Hand-over note: contract packer of dry food

Two people a shift lift sealed pouches off a belt into trays here. The customer wants a guarded delta-robot pick-and-pack cell that stands in the line. We expect to sell 25 a year. It is a middle-priced product: buyers compare offers, but will pay for a cell that keeps running.

**The work**
- Pouches weigh up to 100 g, measure about 150 x 100 mm and are up to 50 mm thick. They arrive at any angle in a lane 350 mm wide, at up to 0.3 m/s.
- 50 pouches a minute, two shifts a day. Missed pouches must travel on to the next machine.
- Trays are 400 x 300 mm and up to 100 mm high. They stand inside the cell and are changed by hand. Pouches must land within 3 mm.
- Other customers will fit their own grippers, so the robot needs an ISO 9409-1-31.5-4-M5 tool face and a rating of 3 kg.

**The place**
- The line's transport height is 860 mm.
- With doors shut, and with its controls, the cell may be 2.6 m long, 1.7 m deep and 2.7 m high. It may weigh 1,200 kg.
- Their fork-lift has forks of 150 x 50 mm, set 780 mm apart between centres.
- Supply is 400 V three-phase, 3 kW at most, and air at 6 bar.
- The hall is dry. Machines are wiped down, not hosed.

**Safety**
- Nobody may reach the robot while it moves; safety functions to PL d.
- Staff want to see the work from all four sides.
- The conveyors before and after us have interlocked covers over the belt. We must take in their signal.

**Design reasoning**

**What 50 pouches a minute means**

1. *Load case.* Each pouch has 1.2 s: two moves of 0.45 s, and 0.15 s each to grip and release. The longest move, from the lane's front edge to the tray's far row, is about 0.7 m. That needs 4 x 0.7 / 0.45² = 13.8 m/s² and a peak of 3.1 m/s. With the full 3 kg, about 5.6 kg moves (estimated), so some 77 N shakes the frame about twice a second.

**Fitting belt, tray and controls into 1.7 m**

2. *Belt off centre.* The belt runs 130 mm in front of the robot's axis, so its rear rail ends 100 mm behind that axis. A 300 mm tray then ends near 405 mm and its last row lies near 355 mm, inside the 400 mm zone allowed to the tool axis. With a central belt the last row would lie near 485 mm. The platform, which reaches 125 mm from its axis, would pass about 46 mm from the rear pane.

3. *Controls under the deck.* The 860 mm belt leaves about 500 mm between cabinet floor and deck. A cabinet behind the frame would stand in front of the rear door, through which trays are changed. Even with the controller set upright, 260 mm deep, it would also use most of the 360 mm that the frame leaves of the 1.7 m.

**A frame that keeps still with four windows**

4. *Welded steel tube.* Posts are 180 x 90 x 6 mm in S355. Aluminium profiles of the same section would have a third of the stiffness. The posts are also three times weaker across the belt than along it (4.3 against 12.9 million mm⁴). So 3 mm webs are welded in behind the side panels and gables, where no view is lost. The first mode is estimated at 18 Hz, still to be tested.

5. *Three-point hanging.* Two 90 x 90 x 6 beams carry three 15 mm pads. Three points cannot rock; shims bring them into one plane and two dowels locate the robot.

**Shoulder drives**

6. *Torque and speed.* With the platform centred and the arms 30 degrees up, the rods lean 31.5 degrees. The hardest-worked pair then carries 77 x 0.67 / 0.52 + 21 = 120 N, or at most 42 N m on a 350 mm arm, before the inertia of arm, gears and rotor. A 2.4 N m servo through 30:1 at 95 % gives 68 N m rated and about 200 N m peak. Only 0.48 of the elbow's speed lies along the rods in this pose, so the move needs 3.1 x 0.52 / (0.48 x 0.35) = 9.6 rad/s, or 550 deg/s. The drive gives 600 deg/s.

7. *Two spur stages.* One stage with a 17-tooth pinion would need a 510-tooth wheel, 510 mm across at module 1. Stages of 17:102 and 17:85 need wheels of 104 and 131 mm. Peak tooth force is 200 / 0.064 = 3.1 kN on 20 mm of face, hence case-hardened 16MnCr5. The output shaft runs in preloaded taper bearings.

8. *Backlash accepted.* The flanks are lapped, not ground. Two meshes with 0.06 mm each give 4 minutes of arc, or 0.41 mm at the elbow. The 3 mm tolerance allows this; a customer who wants 0.1 mm needs another reducer, as ground flanks would only halve the play.

9. *Arm joint.* Six M8 screws on a 22 mm radius hold 6 x 25 kN x 0.12 x 0.022 m = 396 N m by friction, twice the peak.

**Light arms that come apart in a crash**

10. *Rods and balls.* Arms and rods are carbon tube. Aluminium balls of 20 mm run dry in acetal liners. Springs stretched by 31 mm at 3.5 N/mm pull each pair of rods together with 108 N at either end. With the arms 30 degrees up, peak torque can put 200 / (0.35 x 0.48) / 2 = 595 N into each rod; the sockets are estimated to hold 1,000 N, or 840 N with the rod skewed by 29 degrees. A blow from the side unseats them. The joints have no seals, so the liners are separate wearing pieces.

11. *Fourth axis in the platform.* A telescopic shaft from the base would add two universal joints and their play. A flat 350 g actuator sits in the platform instead and leaves the spindle free for vacuum. The price is one lead that flexes beside the hose.

12. *Grip.* Three 18 mm cups hold an estimated 32 N. A 100 g pouch needs 0.1 x (9.8 + 13.8 / 0.5) = 3.7 N, as friction of about 0.5 must hold it sideways; creased film is to be tested.

**Finding pouches on a moving belt**

13. *Light from below.* Shiny film glares under a lamp from above. A backlight shines through both runs of a translucent belt and a 160 x 380 mm window, so the camera sees outlines. A pouch lying askew can take up 180 mm of belt, more than the window's 160 mm, so its outline must be joined from several frames. The camera looks from upstream, while the arms work downstream.

14. *Conveyor.* A 420 mm belt runs from a 28 mm nose roller, which keeps the gap at the inlet short, to a crowned 50 mm drive pulley. The gearmotor's 140 rpm gives 0.37 m/s, and its 10 N m pulls with 400 N. One photocell sees a pile, another a missed pouch.

**Hands out, trays in**

15. *Panes and locks.* Doors and side guards are 6 mm polycarbonate. Each door has a guard lock that opens only once the robot stands. The rear door's lower edge is 10 mm above the deck, so trays, once lifted off their locators, slide straight out.

16. *Belt openings.* Each leaves 60 mm over the belt. ISO 13857 asks for 850 mm behind such an opening; the platform stays only 280 mm away. The line's covers must supply the rest, so their signal goes into the safety relay. But they end where our belt begins, and at least 340 mm of it would lie open outside each opening. Fixed tunnels of folded steel, as low as the openings, therefore cover both ends, which leaves the line's covers 850 - 280 - 340 = 230 mm to supply.

**Making 25 a year**
- Frame tubes: sawn. Hole patterns within one tube are drilled in a jig; those that span several members are drilled from templates after welding, which moves them.
- Panels, tunnels, tray stand and locators: laser-cut in stainless or painted steel, most of them folded. Panes: routed.
- Robot base, gear cases and covers: sand-cast iron. Motor shells and belly: sand-cast aluminium. At 75 shells a year a die has little to spread its cost over. The castings have draft, and stock on machined faces.
- Shafts and pulleys: turned. Gears: hobbed, hardened, lapped in pairs.
- Spring forks, rod stays and gripper: printed in nylon powder.
- Bought: servos, controller, bearings, carbon tube, gearmotor, belt, locks, camera and light.

**Assembly and service**
1. Weld, drill and coat the frame; add fork pockets and feet.
2. Fit controls, deck, backlight, tray stand and camera.
3. Build each gearbox: shrink the hot output wheel on before the layshaft goes in, then add cover and motor.
4. Bolt the arm stops, the gearboxes with their arms, and the belly to the base, and hoist the robot onto its pads.
5. Hang the platform. For each arm seat the first rod, set in the stay, seat the second rod and hook on the springs. Add gripper and hose.
6. Slide in the conveyor; fit cables, roof, panels, guards and tunnels.
7. Home the arms on their upper stops, calibrate the camera and test the safety circuit.

The robot's power and signal cables rise in separate rear posts. A front hatch reaches the controller's sockets, the rear panel uncovers the control gear, and the hoods lift for work on the robot's lid.

**Check against the brief**
- 50 a minute: to be tested. With the platform centred, speed passes by 9 % (600 against 550 deg/s) on an estimated path; the zone's edge and the torque for the inertia of arm, gears and rotor must be worked out before release.
- Two shifts: to be tested; liner wear is expected to decide it, but the life of gears and bearings has yet to be worked out.
- Pouch thickness: met, 60 mm opening for 50 mm. Lane: met, 380 mm window for 350 mm. Any angle: to be tested, as long outlines are joined from frames. Belt speed: met, 0.37 m/s against 0.3 m/s.
- Missed pouches: met, the belt runs through.
- Transport height: met, 860 mm.
- Trays: the far row is within reach. The row beside the belt would be missed with a tray on the deck: the platform's sloping edge, about 106 mm above the cup lips there, meets the rear rail, whose top is at 858 mm, while the lips are still about 74 mm above the deck. So an 80 mm stand, higher than those 74 mm, carries the tray, and four corner locators keep it in its place. The clearance is still to be tested with thin pouches, as vacuum shortens the cups and the stand lifts a 100 mm tray's rim level with the rail. At the rail it is 80 - 74 = 6 mm plus the pouch's thickness, but over that rim, where the platform's flat underside is 102 mm above the lips, only 102 - 100 = 2 mm plus that thickness; if the cups shorten by more, the gripper must be made longer.
- Placing within 3 mm: to be tested; gear play takes 0.41 mm at each elbow, and the locators leave the tray 0.5 mm on each side.
- Tool face: bolt circle, threads, pilot diameter and the flange's 40 mm met; the pilot's depth of 4 mm and the dowel are still to be checked against the standard. 3 kg: to be tested; the supplied cups suit light pouches only.
- Size: met, 2.28 of 2.6 m long, 1.51 of 1.7 m deep and 2.42 of 2.7 m high.
- Mass: estimated at 960 to 1,070 kg, to be weighed.
- Fork-lift: met, openings 200 x 70 mm at 780 mm centres for forks of 150 x 50 mm.
- 3 kW: to be tested; motors and both 24 V supplies add up to 3 x 750 + 200 + 100 + 240 + 72 = 2,862 W, and losses of 5 % would pass the limit. The draw over a cycle must be worked out, and the controller's power capped if it is too high.
- 400 V and 6 bar: met, isolator, drives and air unit are made for them.
- Wiping down in a dry hall: met, the control gear is enclosed; the open ball joints rule out hosing.
- View from four sides: met, through clear doors and side guards.
- No access, PL d: to be tested on site with the line's covers, which the cell depends on: inside the openings and in the tunnels lie 280 + 340 = 620 of the 850 mm. The buyer must be asked whether the covers supply the other 230 mm, and PL d must be calculated for each safety function.
- Middle price: not costed.

design.py (build123d, millimetres) builds the pieces and their assembly, and ends with product, the parts list, where each made piece names the folder of its shop programs. Its other words: bodies: what moves as one, the first standing still; joins: how the copies of a body hold; joints: a tree, each at 0 in the pose drawn; stops: copies that meet at the end of a range; loops: pins that close a linkage; couples: gears, screws, belts and cables; springs: their two ends; cables: drawn only; order: each copy with the way it comes from, and how far; show: about six seconds of the product at work; yearly: how many are made in a year; spec: the ratings, loads, sizes and flows of such a product; drives: what moves each axis; tools: tool points with their payload; tolerances: datums, sizes and fits that matter, by piece. Part 1 of 6:

FILE: design.py
"""Guarded delta pick-and-pack cell for pouches: welded frame, four-axis delta robot, through conveyor, control cabinet."""

import math
from collections import namedtuple

from build123d import *


YEARLY = 25
EDGE, LEAD = 0.5, 1  # lead-in chamfers: on shafts and small seats; on the seats in castings
TIGHT, SLIP, SEATED = 0.011, 0.01, 0.02  # m5 journals in inner rings that turn; g6 seats; N7 seats round outer rings that turn, and round taper cups. The other ring of each ball bearing slides
MAIN_TIGHT = 0.03  # the n6 journal in the shoulder's main bearing
SLOW_SHRINK, FAST_PRESS = 0.03, 0.02  # the output wheel is shrunk on at 180 C, where it clears by 0.036, and grips 290 N m; the lay wheel is pressed on cold and grips 85 N m. Keys back both
PITCH = {3: 0.5, 4: 0.7, 5: 0.8, 6: 1, 8: 1.25, 10: 1.5, 12: 1.75, 16: 2, 20: 2.5}  # ISO metric coarse
CLEAR = {3: 3.4, 4: 4.5, 5: 5.5, 6: 6.6, 8: 9, 10: 11, 16: 17.5}  # ISO 273 medium
CLINCH = {4: (5.4, 7.9, 2), 5: (6.4, 8.7, 2), 6: (8.7, 11, 4)}  # self-clinching nuts: hole, body, height
DRAFT, STOCK, ROOT = 1.5, 3, 2.5  # castings: draft, stock on machined faces, and the radius of inside corners

# Frame. Tubes are (width, height, wall, corner radius).
WIDTH, DEPTH, HEIGHT = 1520, 1340, 2400
POST, RAIL, BASE_RAIL, DECK_RAIL, RIDGE = (180, 90, 6, 10), (90, 90, 6, 10), (90, 90, 8, 12), (60, 60, 6, 9), (40, 40, 5, 7)
OPENING = WIDTH - 2 * POST[0]  # the same on all four sides
UNDERSIDE, DECK_Z, HEAD_Z, KINK_Z, HOOD_LEAN = 85, 678, 1985, 2110, 30
SKIN, PLATE, HEAVY, FOOT_PLATE_T = 1.5, 3, 15, 20  # panels; floor and deck; robot pads; foot plates
ROOF_Z = HEIGHT - SKIN
FLOOR_Z = UNDERSIDE + RAIL[1]
EAVES_Z = HEAD_Z + RAIL[1]
MITRE_Z = KINK_Z - POST[1] / 2 * math.tan(math.radians(HOOD_LEAN / 2))
SLOPE = math.tan(math.radians(HOOD_LEAN))
POST_HEAD_LENGTH = (ROOF_Z - MITRE_Z) / math.cos(math.radians(HOOD_LEAN))
INNER_KINK_Z = 2 * MITRE_Z - KINK_Z
SIDE_RIDGE_LENGTH = OPENING - 2 * (ROOF_Z - RAIL[1] / 2 - INNER_KINK_Z) * SLOPE
BEAM_Y, BEAM_LENGTH, BRACE_LEG = 165, WIDTH - 2 * RAIL[0], 290  # robot beams and corner braces
WEB_HOLE = 140  # in a side web, for the earth wire of the panel before it
PAD_WIDTH, PAD_END = 100, 40
PAD_DOWEL, KEY_HOLE = 20, 12  # the dowel beside a robot's bolt; the way for a hexagon key through a beam
TAB_WIDTH, TAB_REACH, TAB_END, TAB_T, TAB_DEEP = 40, 20, 10, 6, 9.5  # panel tabs; their face lies TAB_DEEP inside the frame
SHEET_SCREW_X, SHEET_SCREW_DEEP = 400, 60  # deck screws
CABLE_HOLE, CABLE_HOLE_X, CABLE_LOW_Z, CABLE_HIGH_Z = 40, 45, 450, 2030  # ways through the posts
FOOT_D, FOOT_RIM, FOOT_H, FOOT_COLLAR, FOOT_STUD, FOOT_TOP = 100, 26, 44, (36, 16), 20, 150
REAR_FOOT_IN = 60  # the rear feet stand so far inside the middle of their posts
ANCHOR_Z = (116, 150)  # two M8 holes at the foot of each post take a floor bracket
POCKET, POCKET_X, POCKET_LENGTH = (210, 80, 5, 8), 390, 1470  # fork opening 200 x 70
HANGER_WIDTH, HANGER_T, HANGER_R, HANGER_TOP, HANGER_FOOT, HANGER_PITCH, HANGER_BOLT_Z = 66, 6, 9, 168, 70, 34, (116, 150)

# Panels, hood and guards
GAP, RETURN, BEND_R = 2, 25, 2
PANEL_WIDTH = OPENING - 2 * GAP
PANEL_SCREW_Z, SIDE_PANEL_TOP = (238, 530), 706
SIDE_PANEL_FOOT, BEHIND_SIDE_PANEL = UNDERSIDE + GAP, SKIN + GAP  # a side panel is flush with the posts and covers the sill, which ends so far inside the frame
SEAL_W = 12  # foam strips
HATCH_X, HATCH_Z, HATCH_W, HATCH_H, HATCH_LAP = -280, 387, 352, 294, 24
HANDLE_X, HANDLE_Z, HANDLE_PITCH, HANDLE_BAR, HANDLE_OUT = 510, 426, 140, 22, 50
HOOD_SCREW_X, HOOD_HINGE_X, HOOD_HINGE_Y, HOOD_HINGE_W, HOOD_HINGE_HOLES, GABLE_SCREW_X = 492, 475, 456, 50, (15, 20), 330
HOOD_PIN_Z, HOOD_KNUCKLE, HOOD_LEAF, HOOD_SWING = 10, (19, 20), 28, 90  # knuckle: diameter, and the width of the middle one
ROOF_SCREW_Y = 300
GLASS, GUARD_KNOB_Z, TUNNEL_W, TUNNEL_TOP = 6, (910, 1485, 1880), 490, 920  # the belt's opening leaves 60 for pouches, and 15 beside the rails
HANG_Z, HANG_PIN, HANG_HOLE = 1940, (8, 8, 13, 5.5), 14  # a side guard hangs on two ISO 7379 shoulder screws: shoulder and head, each diameter and length
UNDER_GUARD_TOP, UNDER_GUARD_SCREW_X, UNDER_GUARD_SCREW_Z, CABLE_NOTCH = 802, (90, 340), 690, (198, 36, 20)  # notch: from the belt's middle, width, depth
DOOR_BOTTOM, DOOR_DEEP, DOOR_EDGE, KICK_HEIGHT, KICK_FROM, KICK_TO, KICK_SCREW_X = 688, 8, 570, 90, -520, 548, (-360, 60, 480)
HINGE_Z, HINGE_H, HINGE_X, KNUCKLE, HINGE_LEAF, HINGE_HOLE, HINGE_PITCH = (738, 1330, 1926), 100, -572, 14, 52, 36, 64
DOOR_HANDLE_X, DOOR_HANDLE_Z, DOOR_SWING = 500, 1332, 181.5
LATCH_X, LATCHES = 690, ((696, 1), (1290, -1))  # the front door's two swing latches: height of the pivot, and whether the cam opens up or down
LATCH_PLATE, LATCH_LEVER, LATCH_SCREWS = (44, 144, 10), (48, 98, 14), (88, 108)  # width, length, thickness; the screws lie so far under the pivot
LATCH_BARREL, LATCH_SPINDLE, LATCH_SQUARE, LATCH_ACCESS = 22, 14, 8, 14
CAM, CAM_DEEP, CAM_SLOT = (123, 14, 4, 22), 18, (8, 76)  # reach, width, thickness and hub; the slot for it in the post's side
KEEPER, KEEPER_OFF = (14, 36, 4), 6  # neck, head and its thickness; it stands so far toward the side to which the cam opens
LATCH_SWING = round(90 + math.degrees(math.asin((WIDTH / 2 - POST[2] - LATCH_X - CAM[1] / 2) / (CAM[0] - CAM[1] / 2))), 2)  # the open cam meets the post's far wall
STATION_Z, STATION, STATION_PITCH, BUTTON_PITCH = 1240, (46, 142, 26), 120, 32  # reset, start and request to enter, on the back of the rear left post
SWITCH_Z, SWITCH, SWITCH_DEEP, SWITCH_PITCH, KEY_X = (747, 1907), (20, 26, 40), 42, 24, 558
CATCH, CATCH_PITCH, STRIKE_T, STRIKE_PITCH = (28, 30, 56), 36, 6, 32  # the guard lock of a door, and its actuator
TONGUE, TONGUE_X, TONGUE_PLAY = (3, 16, 20), 562, 3  # the lock's mouth lets the tongue lie so far off, as the welded frame needs
STOP_Z, STOP_BOX, STOP_PITCH = 1400, (68, 68, 54), 48  # emergency stop on the back of the rear left post
STOP_X, STOP_DROP, STOP_BRACKET, STOP_BRACKET_PITCH = 835, 24, (110, 68, 6), 90  # and one at each end of the conveyor

# Control cabinet
CONTROLLER, CONTROLLER_AT, CONTROLLER_EARS = (450, 440, 260), (HATCH_X, -200), (240, 160)  # its sockets face the hatch
CONTROLLER_SOCKETS, CONTROLLER_SOCKET_Z = {"robot signals": -120, "inputs": -60, "logic mains": 0, "drive mains": 60, "robot power": 120}, 180
RACK_EARTH, SHEET_EARTH, EARTH_STUD, RING_LUG = (350, 330), (-450, 120), (5, 12), (9.5, 0.8, 11.3)  # lug: ring, thickness, reach
PANEL_EARTH = {"Front panel": (HATCH_X - (HATCH_W - HATCH_LAP) / 2, HATCH_Z), "Rear panel": (0, 480), "Side panel": (0, 480)}
RACK_W, RACK_H, RACK_FOOT, RACK_Y, RACK_SCREW_X, DIN_Z, DIN_LENGTH, DIN_SCREW_X = 800, 380, 60, 380, 340, 250, 760, 370  # the control plate faces the rear panel
DIN_GEAR = {"Fuse block": (-285, 36, 90, 100), "Power supply": (-231, 60, 125, 120), "PLC": (-130, 130, 100, 85), "Safety relay": (-14, 90, 100, 115), "Contactor": (60, 45, 80, 90),
            "Earth block": (126, 75, 70, 50), "Inverter": (206, 72, 150, 130), "Branch breaker": (275, 54, 90, 75), "Breaker": (335, 54, 90, 75)}  # x in the cell, width, height, depth
TERMINAL_Z, TERMINAL_STRIP, TERMINAL_GROUPS = 72, (520, 60, 50), 25  # on a second rail: each field cable has a group of four double-deck terminals
AIR_Z, AIR_PITCH = 330, 70  # the air unit hangs outside, on the back of the rear left post
LINE_INLET_AT = (-550, 410)  # the feeding machine's signal cable comes in through the floor
FAN_AT, FAN_SIZE, FAN_PITCH, VENT_AT, VENT_SLOTS, VENT_PITCH, FILTER_T = (-300, 480), 120, 105, (300, 300), 7, 13, 10
ISOLATOR_Z, ISOLATOR_BOX, ISOLATOR_PITCH = 610, (100, 130, 80), (76, 106)  # on the back of the rear right post, under the door's swing

# Conveyor
BELT_Z, BELT_Y, BELT_W, BELT_T, PULLEY_D, PULLEY_L = 860, -130, 420, 2, 50, 430
CROWN, CROWN_FLAT = 0.4, 115  # the drive pulley is so much thinner at its ends, so that the belt tracks
AXLE_Z = BELT_Z - BELT_T - PULLEY_D / 2
DRIVE_X, TAIL_X, TAIL_D = -1070, 1128, 28
TAIL_RISE = (PULLEY_D - TAIL_D) / 2  # the top of the nose roller is level with the bed
SIDE_T, SIDE_H, SIDE_FROM, SIDE_TO, SIDE_IN = 12, 50, -1115, 1060, 218  # side rails; SIDE_IN from the belt's middle
SIDE_OUT = SIDE_IN + SIDE_T
BED_FROM, BED_TO, BED_T, BED_SKIRT, BED_SCREW_X = -1030, 1065, 2, 40, (-940, -480, 0, 480, 900)
TAKE_UP_FROM, TAKE_UP_TO, TAKE_UP_T, TAKE_UP_H, TAKE_UP_TIP, TAKE_UP_SCREW_X = 1008, 1152, 14, 46, 22, (1020, 1048)  # the nose plates taper from the rails to the roller
TAKE_UP_TRAVEL = (8, 10)  # slacker and tighter than drawn, where the belt is stretched by 0.3 %
LEG_X, LEG_W, LEG_T, LEG_R, LEG_FOOT, LEG_BOLT, LEG_PITCH = 700, 52, 5, 6, 55, 36, 28
LEG_TOP = 855
TUNNEL_FROM, TUNNEL_TAB_X, TUNNEL_TAB_Z, TUNNEL_SCREW_X = WIDTH / 2 - GAP, (900, 1000), 821, (920, 980)  # a fixed tunnel over each end of the belt; its tabs lie on the rails between stop bracket and take-up
TRAY, TRAY_AT, TRAY_PLAY, LOCATOR = (400, 300), (-100, 257), 0.5, (40, 5, 8)  # play on each side; locator: length and width of its legs, height
STAND_H, STAND_LEG, STAND_FOOT, STAND_DEPTH, STAND_SCREW = 80, 212, 236, 312, (226, 120)  # so high, the tray's floor is within the cups' reach beside the belt
GEARMOTOR_PCD, GEARMOTOR_SHAFT = (32, 15), 14  # its four flange screws lie at these x and z from the shaft
LIGHT, LIGHT_X, LIGHT_EAR = (166, 400, 118), 44, (95, 150)
EYES, EYE_THREAD, EYE_HEAD, EYE_NUT = ((-660, 86), (-580, 44)), (18, 14), (26, 22), (24, 4)  #, z from the pulleys' axis: the upper sees a pile, the lower a missed pouch
EYE_PLATE = [(-670, 2), (-510, 2), (-510, 92), (-610, 104), (-735, 82), (-735, 27), (-670, 27)]  # it stands on the rail and reaches over the leg
EYE_PLATE_T, EYE_HUMP_R, EYE_HOLES = 5, 36, [(-650, 13), (-530, 13)]
WINDOW, WINDOW_FLANGE, WINDOW_PLAY, WINDOW_STUD, WINDOW_STUD_AT = (160, 380, 8), (200, 400, 6), 0.3, (5, 16), (90, 150)  # a clear pane over the light, flush with the bed: length, width, corner
CAMERA_X, CAMERA_PITCH, CAMERA_LEAN = 610, 70, 26  # between the beams, it looks down from upstream, while the arms work downstream of the light

# Delta robot: the three arms lie at ARM_WAYS, and stand ARM_UP above level
ARM_WAYS, SHOULDER_R, SHOULDER_Z, UPPER_ARM, FOREARM, PLATFORM_R, PAIR = (300, 60, 180), 200, 1740, 350, 800, 85, 160
ARM_UP, ARM_LIMITS = 30, (45, 95)  # highest above level, lowest below
ARM_MIDDLE = ARM_UP + 15  # an arm reaches its limits with the other two near mid-range, 15 below level
ELBOW_R = SHOULDER_R + UPPER_ARM * math.cos(math.radians(ARM_UP))
ELBOW_Z = SHOULDER_Z + UPPER_ARM * math.sin(math.radians(ARM_UP))
PLATFORM_Z = ELBOW_Z - math.sqrt(FOREARM**2 - (ELBOW_R - PLATFORM_R) ** 2)

# Base: a hexagonal tray; z from the three pads on its underside
BASE_Z, BASE_FLATS, BASE_CORNER, BASE_FLOOR, BASE_RIM, BASE_WALL, BASE_TOP = 1925, 295, 100, 12, 37, 16, 45
MOUNT_R, MOUNT_D, RIB, RIB_W, RIB_Z, PAD_H = 290, 56, (30, 245), 12, 22, 3  # a rib runs between these radii
LID_SCREW_R, LID_SCREW_SIDE, WRIST_SOCKET_AT = 287, 90, (256, -24)
HARNESS_AT, HARNESS_D, BUTTON_AT, SPOT = (148, 190), 25, (195, -175), 1.5
BOARD, BOARD_AT, BOARD_HOLES, STANDOFF = (110, 80, 1.6), (150, -40), (50, 35), 6
BOARD_PLUGS = {"J1": (-30, 40, 90), "J2": (-5, 40, 90), "J6": (25, 40, 90), "J3": (-20, -40, 270), "J4": (10, -40, 270), "J5": (-55, 10, 180)}  # x, y, and the way each faces
BOARD_HATCH, BOARD_COVER, BOARD_COVER_HOLES = (124, 96), (154, 126), (70, 56)  # the board and its cell are changed through the lid
SOCKET_AT, PLUG_H, EJECTOR_AT, EJECTOR, EJECTOR_PITCH = (120, 75), 50, (200, 41), (100, 30, 46), 84
POWER_AT, POWER_CUT_OUT, POWER_HOLES, POWER_PLUG_H = (-130, 0), (35, 112), (16, 65), 130  # heavy-duty connector, size 24 B
ACCESS_D = 16  # a plugged hole in the lid over each screw of a gear case

# Shoulder gearbox: z along the shoulder axis from the middle of the arm, y up
FAST_MODULE, MOTOR_TEETH, FAST_TEETH, SLOW_MODULE, PINION_TEETH, SLOW_TEETH = 1, 17, 102, 1.5, 17, 85  # 30 : 1
# The wheels are press-quenched, and their bores ground true to the pitch circle. Each pinion is then hobbed to suit its measured wheel and case, and the pair is lapped and kept together.
BACKLASH = 0.03  # off every tooth, so 0.06 in each mesh and 4 minutes of arc at the arm; ground flanks would need half of it
LAY_Y = SLOW_MODULE * (PINION_TEETH + SLOW_TEETH) / 2
MOTOR_Y = LAY_Y + FAST_MODULE * (MOTOR_TEETH + FAST_TEETH) / 2
CASE_R, CASE_TOP, CASE_CORNER, CASE_WALL, CASE_ROOF = 83, BASE_Z - SHOULDER_Z, 25, 13, 155
HUB_HALF, FLANGE_Z, NOSE_Z, CASE_Z, CASE_FLOOR_Z, BOSS_Z, JOINT_Z, NOSE_D = 28, 22, 32, 45, 55, 70, 118, 100
SEAL_Z, SEAL_RAMP = 41, (0.8, 3)  # the floor of the seal's seat; the 15 degree lead-in for its lip (DIN 3760)
COVER_Z, MOTOR_Z, CAP_Z, COVER_R, COVER_TOP, COVER_CORNER, CAP_BOSS_D, MOTOR_PAD = 130, 138, 158, 82, 180, 30, 72, (92, 50, 176)
CASE_BOLTS, CASE_DOWELS = [(x, z) for x in (-42, 42) for z in (68, 100)], [(-18, 84), (18, 84)]
DIAMOND_PIN = (6, 18, 1.8)  # the second of a case's two pins: diameter, length, land
COVER_SCREW_R, SHELL_SCREW_Y = 76, (30, 110)
MAIN_BEARING, TAIL_BEARING, LAY_BEARING, MAIN_SEAL = (40, 68, 19, 14.5), (30, 55, 17, 13), (17, 40, 12), (60, 80, 8)  # 32008, 32006, 6203
MAIN_BEARING_Z, TAIL_BEARING_Z, SHAFT_END_Z, SHAFT_BORE, PILOT = 65, 123, 149, 12, 20
SLOW_WHEEL, FAST_WHEEL = (36, 74, 94, 96, 54), (20, 100, 112, 116.5, 32)  # bore, teeth from and to, hub to, hub diameter
SLOW_HOLES, FAST_HOLES = (22, 43), (20, 32)  # six lightening holes: diameter and pitch radius
SLOW_KEY, FAST_KEY = (10, 8, 18, 5), (6, 6, 12, 3.5)  # DIN 6885 A: width, height, length, depth in the shaft
PINION_Z, MOTOR_PINION_Z, SHANK_D, SHANK_PIN_Z = (72, 100), (98, 114), 12, 122
HUB_BOLT_R, HUB_BOLTS, HUB_BOLT_D = 22, 6, 8  # class 12.9 at 25 kN on hardened washers: friction holds 400 N m
MOTOR_FLANGE, MOTOR_PILOT, MOTOR_PCD, MOTOR_SHAFT, MOTOR_LENGTH = 80, 70, 90, 19, 142  # 80 mm servo flange
SHELL_END, SHELL_WALL, SHELL_ROUND, SHELL_TAPER, SHELL_RISE = 295, 5, 36, 8, 16
SHELL_BAND, SHELL_BAND_Z, SHELL_LAP_Z, SHELL_PLAY, SHELL_STOCK = 6, 142, 135, 0.2, 1.5  # the machined band at a shell's rim stands so far outside the gear cover, which it laps
OIL_PLUGS, END_FLOAT = ((0, -52), (-59, 112)), 0.3  # drain; fill and level; the layshaft's end float
BACKING_D = 28  # a capped hole under the layshaft, through which a tube backs its bearing's inner ring in the press

# Belly, which closes the body round the three gear cases: x along an arm, y along its shoulder axis, z up from that axis
BELLY_TOP, BELLY_FLOOR, BELLY_WALL, BELLY_GAP, BELLY_DRAFT = CASE_TOP + PAD_H, -72, 5, 2, 1.2
CHEEK, CHEEK_CORNER, CHEEK_ROUND, NICHE, NICHE_CORNER = (286, -148), 64, 50, (104, -50, 46), 6  # a cheek's outer corner; an arm's niche: its back and its two sides
BELLY_EAR, BELLY_EAR_D, BELLY_EAR_T = (140, -162), 26, 8

# Upper arms and forearms
ARM_D, ARM_BORE, ARM_FROM, ARM_TO, ARM_SPIGOT, ELBOW_DROP, HUB_R, HUB_POCKET = 54, 50, 50, 315, 32, 12, 45, (62, 34)
ARM_REACH = math.sqrt(UPPER_ARM**2 - ELBOW_DROP**2)
ARM_SLOPE = ARM_UP + math.degrees(math.asin(ELBOW_DROP / UPPER_ARM))  # of its tube
ELBOW_PIN_D, BALL_D, NECK_D, STUD_OUT, STUD_THREAD, STUD_COLLAR = 16, 20, 12, 22, 13, (16, 6, 13)  # collar: diameter, length, across flats
CLOCK_PIN, CLOCK_AT = 3, 12  # spring pins clock every bonded joint, so far from a tube's end
STOP_GAP, STOP_PLATE_T, STOP_WAIST, STOP_FOOT, STOP_SCREW_X = 0.5, 20, 30, (57, 14), 45  # an arm meets its buffers so many degrees past its limits
BUFFER, BUFFER_AT, DOG, DOG_END, DOG_AT = (25, 12, 6, 10), (75, 62), (12, 40), 72, 125  # buffer: diameter, height, stud; its radius for arm and dog; the dog's angle at the lower stop
STUD_RELIEF = (6.2, 2)  # DIN 76 undercut: diameter and width
SOCKET_R, SOCKET_FACE, SOCKET_LENGTH, LINER_D, LINER_DEEP, SOCKET_WINDOW = 15.5, -1, 80, 23, 8, 13
LINER_FROM = 0.8  # the seat ends 4.6 degrees short of the ball's equator: without friction it holds 1000 N in the rod, and 840 N at a skew of 29 degrees; a blow from the side still parts it
LINER_GRIP, BALL_COAT, BALL_PLAY = 0.09, 0.03, 0.04  # the seat closes by the grip as the liner is pressed in, and is turned larger by all three
ROD_D, ROD_BORE, ROD_SPIGOT, BOND = 14, 12, 25, 0.1
SPRING_AT, PIN_D, FORK_LENGTH, FORK_H, FORK_CHEEK = 70, 4, 22, 10, 4
SPRING_D, SPRING_WIRE, SPRING_COILS, SPRING_FREE = 13, 2, 30, 80  # 108 N, of which the stay takes a quarter and each ball keeps 81 N
PIN_HEAD, PIN_PLAY, CLIP = (6, 1), 0.2, (3.2, 7, 0.6)  # pivot pins: head, end play; DIN 6799 clip
HOOK_AT, LUG, LUG_EYE = FORK_LENGTH + 2.5, (7.6, 3, 4.5), 3.4  # the lug for a hook: width, thickness, and reach into the hook
HOSE_D, HOSE_TIES, HOSE_TIE = 8, (0.3, 0.7), (4.8, 1.3)  # the ties lie at these shares of arm and rod; their width and thickness
COLLAR_D, COLLAR_L, STAY_H, STAY_THROAT, STAY_W = 18, 16, 18, 25, 12

# Platform, fourth axis and gripper: z from the plane of the lower balls
PLATFORM_TOP, PLATFORM_BOTTOM, PLATFORM_LOBE, PLATFORM_CONE, PLATFORM_NOOK = 9, -66, 95, (113, 60), 12
PLATFORM_WINDOW, WINDOW_CORNER = [(24, 36), (34.5, 54), (73, 54), (73, 36), (90, 24)], 8.5
NAVE_TOP, NAVE_WELL, CHAMBER_D, PORT_Z = -18, 76, 19, -42  # the well centres the actuator's flange; the vacuum chamber lies between the seals
LOWER_BEARING, LOWER_SEAL, UPPER_SEAL, UPPER_BEARING, CHAMBER_H = (17, 35, 10), (16, 28, 7), (15, 24, 7), (12, 28, 8), 13  # 6003 and 6001; each goes over the next one's seat untouched
TOOL_Z, TOOL_D, TOOL_T, TOOL_PCD, TOOL_PILOT, AIRWAY = -76, 40, 8, 31.5, (20, 4), 6  # ISO 9409-1-31.5-4-M5
GRIPPER_TOP, GRIPPER_BOTTOM, GRIPPER_H, GRIPPER_CLAMP, CUP_PITCH, CUP_D, CUP_H, INSERT = (140, 76), (116, 42), 55, 12, 43, 18, 34, (6, 8)
O_RING, O_RING_GROOVE, CHANNEL_Z = (10, 2.5), (16.6, 2), 16 - GRIPPER_H  # groove: outer diameter, and the gap that squeezes the ring by 20 %
WRIST_D, WRIST_H, WRIST_FLANGE_T, WRIST_SCREW_R, WRIST_LEAD_Z = 54, 40, 5, 33, 32  # the fourth axis's flat actuator, sunk into the platform
WRIST_HUB, WRIST_BORE, WRIST_PIN = (24, 2, 20), (10, 14), (3, 22, 7)  # its hollow output: diameter, from, to; the spindle's stub; the pin that drives it: diameter, length, height


# ---------------------------------------------------------------- Features that many pieces share

X, Y, Z = Vector(1, 0, 0), Vector(0, 1, 0), Vector(0, 0, 1)
UP, DOWN = (Align.CENTER, Align.CENTER, Align.MIN), (Align.CENTER, Align.CENTER, Align.MAX)
BOTH = (-1, 1)
Bore = namedtuple("Bore", "at way d depth kind", defaults=["drilled"])  # kind: drilled, reamed, flat, tapped, "fine" for a pitch of 1, or "blind" for a tapped blind hole
Turned = namedtuple("Turned", "outside inside", defaults=[()])  # (radius, z) with z rising; a third number is the radius of the arc that ends there


def polar(r, angle):
    return r * math.cos(math.radians(angle)), r * math.sin(math.radians(angle))


def corners(x, y):
    return [(i * x, j * y) for i in BOTH for j in BOTH]


def pitch_of(bore):
    """The pitch of a hole's thread; 0 if it has none."""
    return {"tapped": PITCH.get(bore.d), "blind": PITCH.get(bore.d), "fine": 1}.get(bore.kind, 0)


def pilot_depth(bore):
    """A blind thread is drilled three pitches deeper than it is tapped."""
    return bore.depth + 3 * PITCH[bore.d] if bore.kind == "blind" else bore.depth


def drill(bores):
    """Cuts these holes in the part that is being built."""
    for d, depth, kind in dict.fromkeys(b[2:] for b in bores):
        alike = [b for b in bores if b[2:] == (d, depth, kind)]
        with Locations(*[Plane(b.at, z_dir=b.way) for b in alike]):
            Cylinder(d / 2, depth, align=UP, mode=Mode.SUBTRACT)
            if kind == "blind":
                Cylinder((d - PITCH[d]) / 2, pilot_depth(alike[0]), align=UP, mode=Mode.SUBTRACT)


def lead_in(at, inward, d, size=LEAD):
    """Chamfers the mouth of a seat in the part that is being built."""
    with Locations(Plane(at, z_dir=inward)):
        Cone(d / 2 + size, d / 2, size, align=UP, mode=Mode.SUBTRACT)


def steps(*rows, side=1, edge=EDGE):
    """A stepped face of a turned piece from rows (diameter, from, to), its corners chamfered; side -1 for a bore."""
    points = []
    for k, (d, z0, z1) in enumerate(rows):
        drops = [side * (d - rows[n][0]) / 2 if 0 <= n < len(rows) else 4 * edge for n in (k - 1, k + 1)]
        a, b = (min(edge, max(drop, 0) / 2) for drop in drops)
        points += [(d / 2 - side * a, z0), (d / 2, z0 + a)] if a else [(d / 2, z0)]
        points += [(d / 2, z1 - b), (d / 2 - side * b, z1)] if b else [(d / 2, z1)]
    return points


def half_section(shape):
    """The half section of a turned piece, in the XZ plane."""
    with BuildSketch(Plane.XZ) as section:
        with BuildLine():
            inside = shape.inside or [(0, shape.outside[0][1]), (0, shape.outside[-1][1])]
            for face in (shape.outside, inside):
                for a, b in zip(face, face[1:]):
                    RadiusArc(a[:2], b[:2], -b[2]) if len(b) > 2 else Line(a[:2], b[:2])
            for end in (0, -1):
                if math.dist(shape.outside[end][:2], inside[end][:2]) > 1e-6:
                    Line(shape.outside[end][:2], inside[end][:2])
        make_face()
    return section.sketch


def tube_section(tube, plane=Plane.YZ):
    width, height, wall, corner = tube
    with BuildSketch(plane) as section:
        RectangleRounded(width, height, corner)
        RectangleRounded(width - 2 * wall, height - 2 * wall, corner - wall, mode=Mode.SUBTRACT)
    return section.sketch


def folded_section(path, t, radius):
    """The section of a folded sheet in the YZ plane; path is its middle line, radius the inside of its bends."""
    with BuildSketch(Plane.YZ) as section:
        with BuildLine():
            FilletPolyline(*path, radius=radius + t / 2)
        trace(line_width=t)
    return section.sketch


def tooth_gaps(module, teeth, z):
    """The gaps between involute teeth of 20 degrees; the first tooth lies on +x."""
    pitch, base = module * teeth / 2, module * teeth / 2 * math.cos(math.radians(20))
    root, tip = pitch - 1.25 * module, pitch + module + 0.2
    involute = lambda r: math.sqrt(max((r / base) ** 2 - 1, 0)) - math.acos(min(base / r, 1))
    half = lambda r: math.degrees((math.pi * module / 2 + BACKLASH) / (2 * pitch) - involute(pitch) + involute(r))
    start = max(root, base)
    with BuildSketch() as gap:
        with BuildLine():
            for s in BOTH:
                ThreePointArc(*[polar(r, s * half(r)) for r in (start, (start + tip) / 2, tip)])
                if start > root:
                    Line(polar(root, s * half(root)), polar(start, s * half(start)))
            for r in (root, tip):
                RadiusArc(polar(r, -half(r)), polar(r, half(r)), -r)
        make_face()
    return Sketch([Pos(0, 0, z) * place * gap.face() for place in PolarLocations(0, teeth, 180 / teeth)])


def tip_d(module, teeth):
    return module * (teeth + 2)


def cut_teeth(module, teeth, z0, z1):
    """Cuts the gaps between the teeth in the blank that is being built."""
    extrude(tooth_gaps(module, teeth, z0), amount=z1 - z0, dir=Z, mode=Mode.SUBTRACT)


# ---------------------------------------------------------------- Frame

POST_WAYS = [Bore((CABLE_HOLE_X * s, POST[1] / 2, z), -Y, CABLE_HOLE, POST[2], "flat") for s in BOTH for z in (CABLE_LOW_Z, CABLE_HIGH_Z)]
SIDE_SWITCH_DEEP = SWITCH_DEEP + TAB_DEEP - DOOR_DEEP - GLASS
SIDE_SWITCH_HOLES = [Bore((s * (POST[0] / 2 - SIDE_SWITCH_DEEP), POST[1] / 2, SWITCH_Z[0] + k * SWITCH_PITCH / 2), -Y, *((4, POST[2], "tapped") if k else (10, POST[2]))) for s in BOTH for k in (-1, 0, 1)]
ANCHOR_HOLES = [Bore((0, -POST[1] / 2, z), Y, 8, POST[2], "tapped") for z in ANCHOR_Z]
HINGE_POST_HOLES = [*[b for b in POST_WAYS if b.at[0] > 0], *[b for b in SIDE_SWITCH_HOLES if b.at[0] < 0], *ANCHOR_HOLES,
                    *[Bore((POST[0] / 2, HINGE_HOLE - POST[1] / 2, z + s * HINGE_PITCH / 2), -X, 6, POST[2], "tapped") for z in HINGE_Z for s in BOTH]]
CATCH_DEEP = DOOR_DEEP + GLASS + STRIKE_T + CATCH[1] / 2
CATCH_POST_HOLES = [*[b for b in POST_WAYS if b.at[0] < 0], *[b for b in SIDE_SWITCH_HOLES if b.at[0] > 0], *ANCHOR_HOLES,
                    *[Bore((-POST[0] / 2, SWITCH_DEEP - POST[1] / 2, z + s * SWITCH_PITCH / 2), X, 4, POST[2], "tapped") for z in SWITCH_Z for s in BOTH],
                    *[Bore((-POST[0] / 2, SWITCH_DEEP - POST[1] / 2, z), X, 10, POST[2]) for z in SWITCH_Z],
                    *[Bore((-POST[0] / 2, CATCH_DEEP - POST[1] / 2, DOOR_HANDLE_Z + s * CATCH_PITCH / 2), X, 4, POST[2], "tapped") for s in BOTH],
                    Bore((-POST[0] / 2, CATCH_DEEP - POST[1] / 2, DOOR_HANDLE_Z), X, 10, POST[2])]
LATCH_OFF = LATCH_X - (WIDTH - POST[0]) / 2
LATCH_POST_HOLES = [*CATCH_POST_HOLES, *[Bore((LATCH_OFF, s * POST[1] / 2, z), -s * Y, d, POST[2]) for z, _ in LATCHES for s, d in ((-1, LATCH_BARREL + 0.5), (1, LATCH_ACCESS))],
                    *[Bore((LATCH_OFF, -POST[1] / 2, z - down), Y, 5, POST[2], "tapped") for z, _ in LATCHES for down in LATCH_SCREWS]]
STOP_POST_HOLES = [*CATCH_POST_HOLES, *[Bore((0, -POST[1] / 2, z), Y, 10, POST[2]) for z in (STATION_Z, STOP_Z)],
                   *[Bore((0, -POST[1] / 2, STATION_Z + s * STATION_PITCH / 2), Y, 5, POST[2], "tapped") for s in BOTH],
                   *[Bore((s * STOP_PITCH / 2, -POST[1] / 2, STOP_Z + s * STOP_PITCH / 2), Y, 4, POST[2], "tapped") for s in BOTH],
                   Bore((0, -POST[1] / 2, AIR_Z), Y, 20, POST[2]), *[Bore((s * AIR_PITCH / 2, -POST[1] / 2, AIR_Z), Y, 5, POST[2], "tapped") for s in BOTH]]
ISOLATOR_SCREWS = [(s * ISOLATOR_PITCH[0] / 2, s * ISOLATOR_PITCH[1] / 2) for s in BOTH]
SUPPLY_POST_HOLES = [*HINGE_POST_HOLES, Bore((0, -POST[1] / 2, ISOLATOR_Z), Y, 20, POST[2]), *[Bore((x, -POST[1] / 2, ISOLATOR_Z + z), Y, 4, POST[2], "tapped") for x, z in ISOLATOR_SCREWS]]
HANGER_X = [side * POCKET_X + s * (POCKET[0] + HANGER_WIDTH) / 2 for side in BOTH for s in BOTH]
HANGER_HOLES = [(s * HANGER_PITCH / 2, z) for s in BOTH for z in HANGER_BOLT_Z]
BASE_RAIL_HOLES = [Bore((x + dx, -RAIL[0] / 2, z - UNDERSIDE - RAIL[1] / 2), Y, 8, BASE_RAIL[2], "tapped") for x in HANGER_X for dx, z in HANGER_HOLES]
DECK_RAIL_HOLES = [Bore((s * SHEET_SCREW_X, 0, DECK_RAIL[1] / 2), -Z, 6, DECK_RAIL[2], "tapped") for s in BOTH]
LEG_FEET_Y = [BELT_Y + s * (SIDE_OUT + LEG_BOLT) for s in BOTH]
BEARER_HOLES = [DECK_RAIL_HOLES[1], *[Bore((y, s * LEG_PITCH / 2, DECK_RAIL[1] / 2), -Z, 6, DECK_RAIL[2], "tapped") for y in LEG_FEET_Y for s in BOTH]]
HOOD_HINGE_SCREW_X = [side * HOOD_HINGE_X + s * HOOD_HINGE_HOLES[0] for side in BOTH for s in BOTH]
RIDGE_HOLES = [Bore((x, 0, RIDGE[1] / 2), -Z, 5, RIDGE[2], "tapped") for x in HOOD_HINGE_SCREW_X]
SIDE_RIDGE_HOLES = [Bore((s * ROOF_SCREW_Y, 0, RAIL[1] / 2), -Z, 6, RAIL[2], "tapped") for s in BOTH]
BEAM_HOLES = [Bore((CAMERA_X + x, RAIL[0] / 2, z), -Y, 5, RAIL[2], "tapped") for x, z in (polar(s * CAMERA_PITCH / 2, -CAMERA_LEAN) for s in BOTH)]
CASE_BOLTS_IN_CELL = [Vector(SHOULDER_R - x, z).rotate(Axis.Z, a) for a in ARM_WAYS for x, z in CASE_BOLTS]
BEAM_HOLES += [Bore((side * at.X, side * at.Y + BEAM_Y, s * RAIL[1] / 2), -s * Z, KEY_HOLE, RAIL[2]) for at in CASE_BOLTS_IN_CELL for side in BOTH for s in BOTH if abs(side * at.Y + BEAM_Y) < RAIL[0] / 2]
PAD_BOLT_HOLE = [Bore((0, 0, 0), -Z, CLEAR[16], HEAVY)]
PAD_HOLES = [*PAD_BOLT_HOLE, Bore((PAD_DOWEL, 0, 0), -Z, 6, HEAVY, "reamed")]
ROBOT_PADS = [Pos(*polar(MOUNT_R, s * 120), HEAD_Z) * Rot(0, 0, 90 - 90 * s) for s in BOTH]
BRACE_LENGTH = BRACE_LEG * math.sqrt(2)
MOUNT_Y = polar(MOUNT_R, 120)[1]


def post(holes):
    """A corner post, its outer face toward -y, mitred to its head."""
    with BuildPart() as tube:
        extrude(tube_section(POST, Plane.XY.offset(UNDERSIDE + FOOT_PLATE_T)), amount=KINK_Z)
        split(bisect_by=Plane((0, 0, MITRE_Z), z_dir=Z.rotate(Axis.X, -HOOD_LEAN / 2)), keep=Keep.BOTTOM)
        drill(holes)
    return tube.part


def rail(size, length, holes=()):
    """A square-cut tube along x."""
    with BuildPart() as tube:
        extrude(tube_section(size), amount=length / 2, both=True)
        drill(holes)
    return tube.part


def make_hinge_post():
    return post(HINGE_POST_HOLES)


def cam_slots():
    """In the side of the latch post; each ends where its cam lies level."""
    width, length = CAM_SLOT
    with BuildSketch(Plane.YZ.offset(-POST[0] / 2)) as slots:
        past = width / 2 - math.sqrt(width**2 - CAM[2] ** 2) / 2
        with Locations(*[(CAM_DEEP + CAM[2] / 2 - POST[1] / 2, z + s * ((length - CAM[1]) / 2 - past)) for z, s in LATCHES]):
            SlotOverall(length, width, rotation=90)
    return slots.sketch


def make_latch_post():
    with BuildPart() as tube:
        add(post(LATCH_POST_HOLES))
        extrude(cam_slots(), amount=POST[2], mode=Mode.SUBTRACT)
    return tube.part


def make_stop_post():
    return post(STOP_POST_HOLES)


def make_supply_post():
    return post(SUPPLY_POST_HOLES)


def make_post_head():
    with BuildPart() as head:
        extrude(tube_section(POST, Plane.XY), amount=2 * POST_HEAD_LENGTH, both=True)
        split(bisect_by=Plane((0, 0, 0), z_dir=Z.rotate(Axis.X, HOOD_LEAN / 2)), keep=Keep.TOP)
        split(bisect_by=Plane((0, 0, POST_HEAD_LENGTH), z_dir=Z.rotate(Axis.X, HOOD_LEAN)), keep=Keep.BOTTOM)
    return head.part


def make_base_rail():
    return rail(BASE_RAIL, OPENING, BASE_RAIL_HOLES)


def make_cross_rail():
    return rail(RAIL, OPENING)


def make_deck_rail():
    return rail(DECK_RAIL, OPENING, DECK_RAIL_HOLES)


def make_conveyor_bearer():
    return rail(DECK_RAIL, OPENING, BEARER_HOLES)


def make_ridge_rail():
    return rail(RIDGE, OPENING, RIDGE_HOLES)


def make_robot_beam():
    return rail(RAIL, BEAM_LENGTH, BEAM_HOLES)


def make_side_ridge():
    with BuildPart() as ridge:
        add(rail(RAIL, OPENING, SIDE_RIDGE_HOLES))
        for s in BOTH:
            split(bisect_by=Plane((s * SIDE_RIDGE_LENGTH / 2, 0, 0), z_dir=(s, 0, SLOPE)), keep=Keep.BOTTOM)
    return ridge.part


def make_corner_brace():
    with BuildPart() as brace:
        add(rail(DECK_RAIL, 2 * BRACE_LENGTH))
        for s in BOTH:
            split(bisect_by=Plane((s * BRACE_LENGTH / 2, 0, 0), z_dir=(s, -1, 0)), keep=Keep.BOTTOM)
    return brace.part


def make_robot_pad():
    """Welded under a beam; the robot's M16 bolt stands on the origin."""
    with BuildPart() as pad:
        with BuildSketch():
            reach = MOUNT_Y - BEAM_Y + RAIL[0] / 2 - RAIL[3] - 10
            with Locations((0, (PAD_END - reach) / 2)):
                RectangleRounded(PAD_WIDTH, PAD_END + reach, 10)
        extrude(amount=-HEAVY)
        drill(PAD_HOLES)
    return pad.part


def make_cross_pad():
    with BuildPart() as pad:
        with BuildSketch():
            RectangleRounded(PAD_WIDTH, 2 * BEAM_Y + RAIL[0] - 2 * RAIL[3] - 20, 10)
        extrude(amount=-HEAVY)
        drill(PAD_BOLT_HOLE)
    return pad.part


FOOT_PLATE_HOLES = [Bore((0, 0, FOOT_PLATE_T), -Z, FOOT_STUD, FOOT_PLATE_T, "tapped")]
REAR_FOOT_PLATE_HOLES = [Bore((REAR_FOOT_IN, 0, FOOT_PLATE_T), -Z, FOOT_STUD, FOOT_PLATE_T, "tapped")]
TAB_HOLES, SIDE_TAB_HOLES = ([Bore((0, 0, 0), -Z, 6, t, "tapped")] for t in (TAB_T, HEAVY))


def foot_plate(holes):
    with BuildPart() as plate:
        with BuildSketch():
            RectangleRounded(POST[0], POST[1], POST[3])
        extrude(amount=FOOT_PLATE_T)
        drill(holes)
    return plate.part


def make_foot_plate():
    return foot_plate(FOOT_PLATE_HOLES)


def make_rear_foot_plate():
    return foot_plate(REAR_FOOT_PLATE_HOLES)


def panel_tab(t, holes):
    """A panel lies on z = 0; the edge at +x is welded to the frame."""
    with BuildPart() as tab:
        with BuildSketch() as outline:
            with Locations(((TAB_REACH - TAB_END) / 2, 0)):
                Rectangle(TAB_REACH + TAB_END, TAB_WIDTH)
            fillet(outline.vertices().group_by(Axis.X)[0], 5)
        extrude(amount=-t)
        drill(holes)
    return tab.part


def make_tab():
    return panel_tab(TAB_T, TAB_HOLES)


def make_side_tab():
    """It reaches out past the post's rounded corner, so that a side panel lies flush"""
    return panel_tab(HEAVY, SIDE_TAB_HOLES)


def make_fork_pocket():
    return rail(POCKET, POCKET_LENGTH)


HANGER_FOOT_Z = UNDERSIDE - POCKET[3] - HANGER_T / 2
HANGER_PATH = [(-HANGER_T / 2, HANGER_TOP), (-HANGER_T / 2, HANGER_FOOT_Z), (HANGER_FOOT, HANGER_FOOT_Z)]


def make_pocket_hanger():
    with BuildPart() as hanger:
        extrude(folded_section(HANGER_PATH, HANGER_T, HANGER_R), amount=HANGER_WIDTH / 2, both=True)
        drill([Bore((x, 0, z), -Y, CLEAR[8], HANGER_T) for x, z in HANGER_HOLES])
    return hanger.part


def make_levelling_foot():
    """A machine mount: a steel bell over a rubber pad, and a stud with spanner flats at its root."""
    across, collar = FOOT_COLLAR
    with BuildPart() as foot:
        revolve(half_section(Turned([(FOOT_D / 2 - 4, 0), (FOOT_D / 2 - 4, FOOT_RIM / 2), (FOOT_D / 2, FOOT_RIM / 2), (FOOT_D / 2, FOOT_RIM), (across / 2 + 4, FOOT_H),
                                     (FOOT_STUD / 2, FOOT_H), (FOOT_STUD / 2, FOOT_TOP)])), Axis.Z)
        extrude(hexagon(across, FOOT_H), amount=collar)
    return foot.part


# ---------------------------------------------------------------- Panels, hood and guards: y runs inward from the frame's outer face

FACE = TAB_DEEP - SKIN
PANEL_FACE = {"Front panel": FACE, "Rear panel": FACE, "Side panel": 0}
PAN_PATH = [(FACE + RETURN, FLOOR_Z + GAP), (FACE + SKIN / 2, FLOOR_Z + GAP), (FACE + SKIN / 2, DECK_Z - SKIN / 2), (FACE + RETURN, DECK_Z - SKIN / 2)]
SIDE_PATH = [(SKIN / 2, SIDE_PANEL_FOOT), (SKIN / 2, SIDE_PANEL_TOP - SKIN / 2), (RETURN, SIDE_PANEL_TOP - SKIN / 2)]
PANEL_SCREWS = [(s * (OPENING / 2 - TAB_REACH), z) for s in BOTH for z in PANEL_SCREW_Z]
HANDLE_SCREWS = [(s * HANDLE_X, HANDLE_Z + k * HANDLE_PITCH / 2) for s in BOTH for k in BOTH]
HATCH_SCREWS = corners((HATCH_W - HATCH_LAP) / 2, (HATCH_H - HATCH_LAP) / 2)
FAN_SCREWS, VENT_SCREWS = ([(at[0] + x, at[1] + z) for x, z in corners(FAN_PITCH / 2, FAN_PITCH / 2)] for at in (FAN_AT, VENT_AT))
HATCH_NUTS = [(HATCH_X + x, HATCH_Z + z) for x, z in HATCH_SCREWS]
UNDER_GUARD_NUTS = [(s * x, UNDER_GUARD_SCREW_Z) for x in UNDER_GUARD_SCREW_X for s in BOTH]  # one panel serves both sides, so one nut is only blanked
UNDER_GUARD_SCREWS = [(x, z) for x, z in UNDER_GUARD_NUTS if abs(x - BELT_Y) < TUNNEL_W / 2]
FRONT_PANEL_HOLES, REAR_PANEL_HOLES, SIDE_PANEL_HOLES = ([Bore((x, PANEL_FACE[name], z), Y, d, SKIN) for d, places in ((CLINCH[size][0], nuts), (EARTH_STUD[0], [PANEL_EARTH[name]])) for x, z in places]
                                                         for name, size, nuts in (("Front panel", 4, HATCH_NUTS), ("Rear panel", 4, VENT_SCREWS), ("Side panel", 5, UNDER_GUARD_NUTS)))
HOOD_KINK_Z = KINK_Z - (FACE + SKIN / 2) * math.tan(math.radians(HOOD_LEAN / 2))
HOOD_PATH = [(FACE + SKIN / 2, EAVES_Z + GAP), (FACE + SKIN / 2, HOOD_KINK_Z), (FACE + SKIN / 2 + (HEIGHT - SKIN / 2 - HOOD_KINK_Z) * SLOPE, HEIGHT - SKIN / 2), (DEPTH / 2 - HOOD_HINGE_Y - GAP, HEIGHT - SKIN / 2)]
GABLE_TOP = ROOF_Z - RAIL[1]
WEB_DEEP, WEB_TOP = SHEET_SCREW_DEEP - DECK_RAIL[0] / 2, DECK_Z - PLATE - DECK_RAIL[1] / 2
GABLE_SCREWS = [(s * GABLE_SCREW_X, z) for s in BOTH for z in (EAVES_Z + TAB_REACH, GABLE_TOP - TAB_REACH)]
ROOF_SCREWS = corners((WIDTH - RAIL[0]) / 2, ROOF_SCREW_Y)
GUARD_KNOBS = [(s * (OPENING / 2 - TAB_REACH), z) for s in BOTH for z in GUARD_KNOB_Z]
HANG_PINS, HANG_LIFT = [(s * (OPENING / 2 - TAB_REACH), HANG_Z) for s in BOTH], (HANG_HOLE - HANG_PIN[0]) / 2
SIDE_KEY_SCREWS = [(side * KEY_X, SWITCH_Z[0] + s * SWITCH_PITCH / 2) for side in BOTH for s in BOTH]
DECK_SCREWS = [*corners(SHEET_SCREW_X, DEPTH / 2 - SHEET_SCREW_DEEP), *[(s * (WIDTH / 2 - SHEET_SCREW_DEEP), SHEET_SCREW_X) for s in BOTH]]  # the conveyor's legs hold the other two corners
SHEET_IN, DECK_SIDE_IN = FACE + RETURN + GAP, TAB_DEEP + GAP
LEG_SCREWS = [(side * LEG_X + s * LEG_PITCH / 2, y) for side in BOTH for y in LEG_FEET_Y for s in BOTH]
LIGHT_SCREWS = [(LIGHT_X + x, BELT_Y + y) for x, y in corners(*LIGHT_EAR)]
STAND_SCREWS = [(TRAY_AT[0] + x, TRAY_AT[1] + y) for x, y in corners(*STAND_SCREW)]
STAND_PATH = [(-STAND_FOOT, PLATE / 2), *[(s * (STAND_LEG - PLATE / 2), z) for s, z in ((-1, PLATE / 2), (-1, STAND_H - PLATE / 2), (1, STAND_H - PLATE / 2), (1, PLATE / 2))], (STAND_FOOT, PLATE / 2)]
CONTROLLER_SCREWS = [(CONTROLLER_AT[0] + x, CONTROLLER_AT[1] + y) for x, y in corners(*CONTROLLER_EARS)]
RACK_SCREWS = [(s * RACK_SCREW_X, RACK_Y + RACK_FOOT - 20) for s in (-1, 0, 1)]
SHEET_EARTH_HOLE = Bore((*SHEET_EARTH, PLATE), -Z, EARTH_STUD[0], PLATE)
FLOOR_HOLES = [SHEET_EARTH_HOLE, *[Bore((x, y, PLATE), -Z, CLINCH[6][0], PLATE) for x, y in CONTROLLER_SCREWS + RACK_SCREWS]]
DECK_HOLES = [SHEET_EARTH_HOLE, *[Bore((x, y, PLATE), -Z, CLINCH[5][0], PLATE) for x, y in LIGHT_SCREWS + STAND_SCREWS]]
DECK_GROMMETS = [(LIGHT_X + 130, BELT_Y), *[(x - LEG_X, BELT_Y - SIDE_OUT - 30) for x in (80, 130)]]
EYE_GLANDS = [(x + 20, BELT_Y - SIDE_OUT - 80) for x, z in EYES]
STOP_GLANDS = {s: (s * (LEG_X - 230), BELT_Y + s * (SIDE_OUT + 60)) for s in BOTH}
DECK_GLANDS = [*DECK_GROMMETS, *EYE_GLANDS, *STOP_GLANDS.values()]
DOOR_HINGE_SCREWS = [(HINGE_X + HINGE_HOLE, z + s * HINGE_PITCH / 2) for z in HINGE_Z for s in BOTH]

DOOR_HANDLE_SCREWS = [(DOOR_HANDLE_X, DOOR_HANDLE_Z + s * HANDLE_PITCH / 2) for s in BOTH]
KICK_SCREWS = [(x, DOOR_BOTTOM + KICK_HEIGHT / 2) for x in KICK_SCREW_X]
KEY_SCREWS = [(KEY_X, z + s * SWITCH_PITCH / 2) for z in SWITCH_Z for s in BOTH]
STRIKE_SCREWS = [(KEY_X, DOOR_HANDLE_Z + s * STRIKE_PITCH / 2) for s in BOTH]
KEEPER_SCREWS = [(KEY_X, z + s * KEEPER_OFF) for z, s in LATCHES]
KEEPER_NECK = CAM_DEEP + CAM[2] + 1 - DOOR_DEEP - GLASS
DOOR_KEEPER = Turned(steps((KEEPER[0], 0, KEEPER_NECK), (KEEPER[1], KEEPER_NECK, KEEPER_NECK + KEEPER[2]), edge=LEAD))
KEEPER_HOLE = [Bore((0, 0, 0), Z, 5, KEEPER_NECK + KEEPER[2], "tapped")]
LEVER_HOLE = [Bore((0, 0, EDGE - CAM_DEEP - CAM[2]), Z, 5, 14, "tapped")]


def panel_holes(d, places):
    return [Bore((x, FACE, z), Y, d, SKIN) for x, z in places]


def cabinet_panel():
    with BuildPart() as panel:
        extrude(folded_section(PAN_PATH, SKIN, BEND_R), amount=PANEL_WIDTH / 2, both=True)
        drill(panel_holes(CLEAR[6], PANEL_SCREWS))
    return panel.part


def make_front_panel():
    with BuildPart() as panel:
        add(cabinet_panel())
        with BuildSketch(Plane.XZ):
            with Locations((HATCH_X, HATCH_Z)):
                RectangleRounded(HATCH_W - 2 * HATCH_LAP, HATCH_H - 2 * HATCH_LAP, 10)
        extrude(amount=-RETURN, mode=Mode.SUBTRACT)
        drill(panel_holes(CLEAR[6], HANDLE_SCREWS) + FRONT_PANEL_HOLES)
    return panel.part


def vent_slots():
    with BuildSketch() as slots:
        with GridLocations(1, VENT_PITCH, 1, VENT_SLOTS):
            SlotOverall(FAN_PITCH - 20, 8)
    return slots.sketch


def make_rear_panel():
    """With the slots for the fan and for the air's way out"""
    with BuildPart() as panel:
        add(cabinet_panel())
        with BuildSketch(Plane.XZ):
            with Locations(FAN_AT, VENT_AT):
                add(vent_slots())
        extrude(amount=-RETURN, mode=Mode.SUBTRACT)
        drill(panel_holes(CLEAR[6], HANDLE_SCREWS) + panel_holes(CLEAR[4], FAN_SCREWS) + REAR_PANEL_HOLES)
    return panel.part


def make_side_panel():
    with BuildPart() as panel:
        extrude(folded_section(SIDE_PATH, SKIN, BEND_R), amount=PANEL_WIDTH / 2, both=True)
        drill([Bore((x, 0, z), Y, CLEAR[6], SKIN) for x, z in PANEL_SCREWS] + SIDE_PANEL_HOLES)
    return panel.part


def make_side_seal():
    """Edge strip up both ends of a side panel, and behind it along the sill"""
    with BuildPart() as seal:
        with Locations(*[(s * (OPENING - GAP) / 2, RETURN / 2, FLOOR_Z) for s in BOTH]):
            Box(GAP, RETURN, DECK_Z - PLATE - FLOOR_Z, align=UP)
        with Locations(*[(s * (OPENING - GAP) / 2, BEHIND_SIDE_PANEL / 2, FLOOR_Z) for s in BOTH]):
            Box(GAP, BEHIND_SIDE_PANEL, RAIL[3] + SEAL_W, align=DOWN)
        with Locations((0, SKIN + GAP / 2, FLOOR_Z - RAIL[3])):
            Box(OPENING, GAP, SEAL_W, align=DOWN)
        with Locations(*[(x, SKIN + HEAVY / 2, z) for x, z in PANEL_SCREWS]):
            Box(2 * TAB_REACH, HEAVY, TAB_WIDTH, mode=Mode.SUBTRACT)
    return seal.part


def make_panel_seal():
    """Edge strip up both ends of a panel and along its foot, as it is squeezed against posts and sill"""
    with BuildPart() as seal:
        for s in BOTH:
            extrude(Pos(s * PANEL_WIDTH / 2, 0, 0) * folded_section(PAN_PATH, SKIN, BEND_R), amount=GAP, dir=s * X)
        with Locations((0, FACE + RETURN - 8, FLOOR_Z)):
            Box(OPENING, SEAL_W, GAP - SKIN / 2, align=UP)
    return seal.part


def make_hatch():
    with BuildPart() as hatch:
        with BuildSketch():
            RectangleRounded(HATCH_W, HATCH_H, 4)
            with Locations(*HATCH_SCREWS):
                Circle(CLEAR[4] / 2, mode=Mode.SUBTRACT)
        extrude(amount=PLATE)
    return hatch.part


def make_hood_panel():
    with BuildPart() as panel:
        extrude(folded_section(HOOD_PATH, SKIN, BEND_R), amount=PANEL_WIDTH / 2, both=True)
        drill(panel_holes(CLEAR[6], [(s * HOOD_SCREW_X, EAVES_Z + TAB_REACH) for s in BOTH]))
        drill([Bore((x, DEPTH / 2 - HOOD_HINGE_Y - HOOD_HINGE_HOLES[1], HEIGHT), -Z, CLEAR[5], SKIN) for x in HOOD_HINGE_SCREW_X])
    return panel.part


def gable_corners(gap):
    """The side of the hood, drawn flat and so far inside its frame: y is the height above the floor."""
    half, top = OPENING / 2 - gap, GABLE_TOP - gap
    edge = [(half, EAVES_Z + gap), (half, INNER_KINK_Z), (half - (top - INNER_KINK_Z) * SLOPE, top)]
    return [*edge, *[(-x, y) for x, y in reversed(edge)]]


def make_gable_panel():
    with BuildPart() as panel:
        with BuildSketch():
            Polygon(*gable_corners(GAP), align=None)
            with Locations(*GABLE_SCREWS):
                Circle(CLEAR[6] / 2, mode=Mode.SUBTRACT)
        extrude(amount=SKIN)
    return panel.part


def make_gable_web():
    """Welded in behind a gable panel, it ties head rail and side ridge into one beam"""
    with BuildPart() as web:
        with BuildSketch():
            Polygon(*gable_corners(0), align=None)
        extrude(amount=PLATE)
    return web.part


def make_side_web():
    """Welded in behind a side panel, it braces the posts against sway across the belt. It stands on the sill and laps the bearer"""
    with BuildPart() as web:
        with BuildSketch():
            with Locations((0, FLOOR_Z)):
                Rectangle(OPENING, WEB_TOP - FLOOR_Z, align=(Align.CENTER, Align.MIN))
            with Locations(PANEL_EARTH["Side panel"]):
                Circle(WEB_HOLE / 2, mode=Mode.SUBTRACT)
        extrude(amount=PLATE)
    return web.part


def make_roof():
    """It closes the post heads, and is notched for the two hood panels"""
    with BuildPart() as roof:
        with BuildSketch():
            RectangleRounded(WIDTH, DEPTH - 2 * round((ROOF_Z - KINK_Z) * SLOPE), POST[3])
            with Locations(*[(0, s * (HOOD_HINGE_Y - GAP + 50)) for s in BOTH]):
                Rectangle(OPENING, 100, mode=Mode.SUBTRACT)
            with Locations(*ROOF_SCREWS):
                Circle(CLEAR[6] / 2, mode=Mode.SUBTRACT)
            with Locations(*[(x, s * (HOOD_HINGE_Y - HOOD_HINGE_HOLES[1])) for x in HOOD_HINGE_SCREW_X for s in BOTH]):
                Circle(CLEAR[5] / 2, mode=Mode.SUBTRACT)
        extrude(amount=SKIN)
    return roof.part


def cabinet_sheet(side_in, grown=0):
    """Floor or deck: it lies on four rails, and follows the posts at an even gap. side_in: how far it ends inside the frame's sides."""
    with BuildSketch() as sheet:
        Rectangle(WIDTH - 2 * (side_in - grown), OPENING - 2 * (GAP - grown))
        Rectangle(OPENING - 2 * (GAP - grown), DEPTH - 2 * (SHEET_IN - grown))
        nooks, tips = sheet.vertices().sort_by_distance((0, 0, 0))[:4], sheet.vertices().sort_by_distance((0, 0, 0))[4:]
        fillet(nooks, POST[3] + GAP - grown)
        if not grown:
            fillet(tips, GAP)
    return sheet.sketch


def make_cabinet_floor():
    with BuildPart() as floor:
        extrude(cabinet_sheet(SHEET_IN), amount=PLATE)
        drill([*FLOOR_HOLES, Bore((*LINE_INLET_AT, 0), Z, 20.5, PLATE)])
    return floor.part


def make_deck():
    with BuildPart() as deck:
        extrude(cabinet_sheet(DECK_SIDE_IN), amount=PLATE)
        drill(DECK_HOLES + [Bore((x, y, 0), Z, d, PLATE) for d, holes in ((20.5, DECK_GLANDS), (CLEAR[6], DECK_SCREWS + LEG_SCREWS)) for x, y in holes])
    return deck.part


def make_tray_stand():
    """A folded table on the deck; y runs along the tray."""
    with BuildPart() as stand:
        extrude(folded_section(STAND_PATH, PLATE, PLATE), amount=STAND_DEPTH / 2, both=True)
        drill([Bore((x, y, 0), Z, CLEAR[5], PLATE) for y, x in corners(*STAND_SCREW)])
    return stand.part


def make_tray_locator():
    """It stands round a corner of the tray, which lies toward -x and -y."""
    length, width, height = LOCATOR
    with BuildPart() as locator:
        with BuildSketch():
            with Locations((width, width)):
                Rectangle(length, length, align=Align.MAX)
            Rectangle(length, length, align=Align.MAX, mode=Mode.SUBTRACT)
        extrude(amount=height)
    return locator.part


def make_deck_seal():
    """Edge strip round the deck, with a wide lip at the sides, at its free size: posts and panels squeeze it by 1"""
    with BuildPart() as seal:
        extrude(cabinet_sheet(BEHIND_SIDE_PANEL, 1.5 * GAP), amount=PLATE)
        extrude(cabinet_sheet(DECK_SIDE_IN), amount=PLATE, mode=Mode.SUBTRACT)
    return seal.part
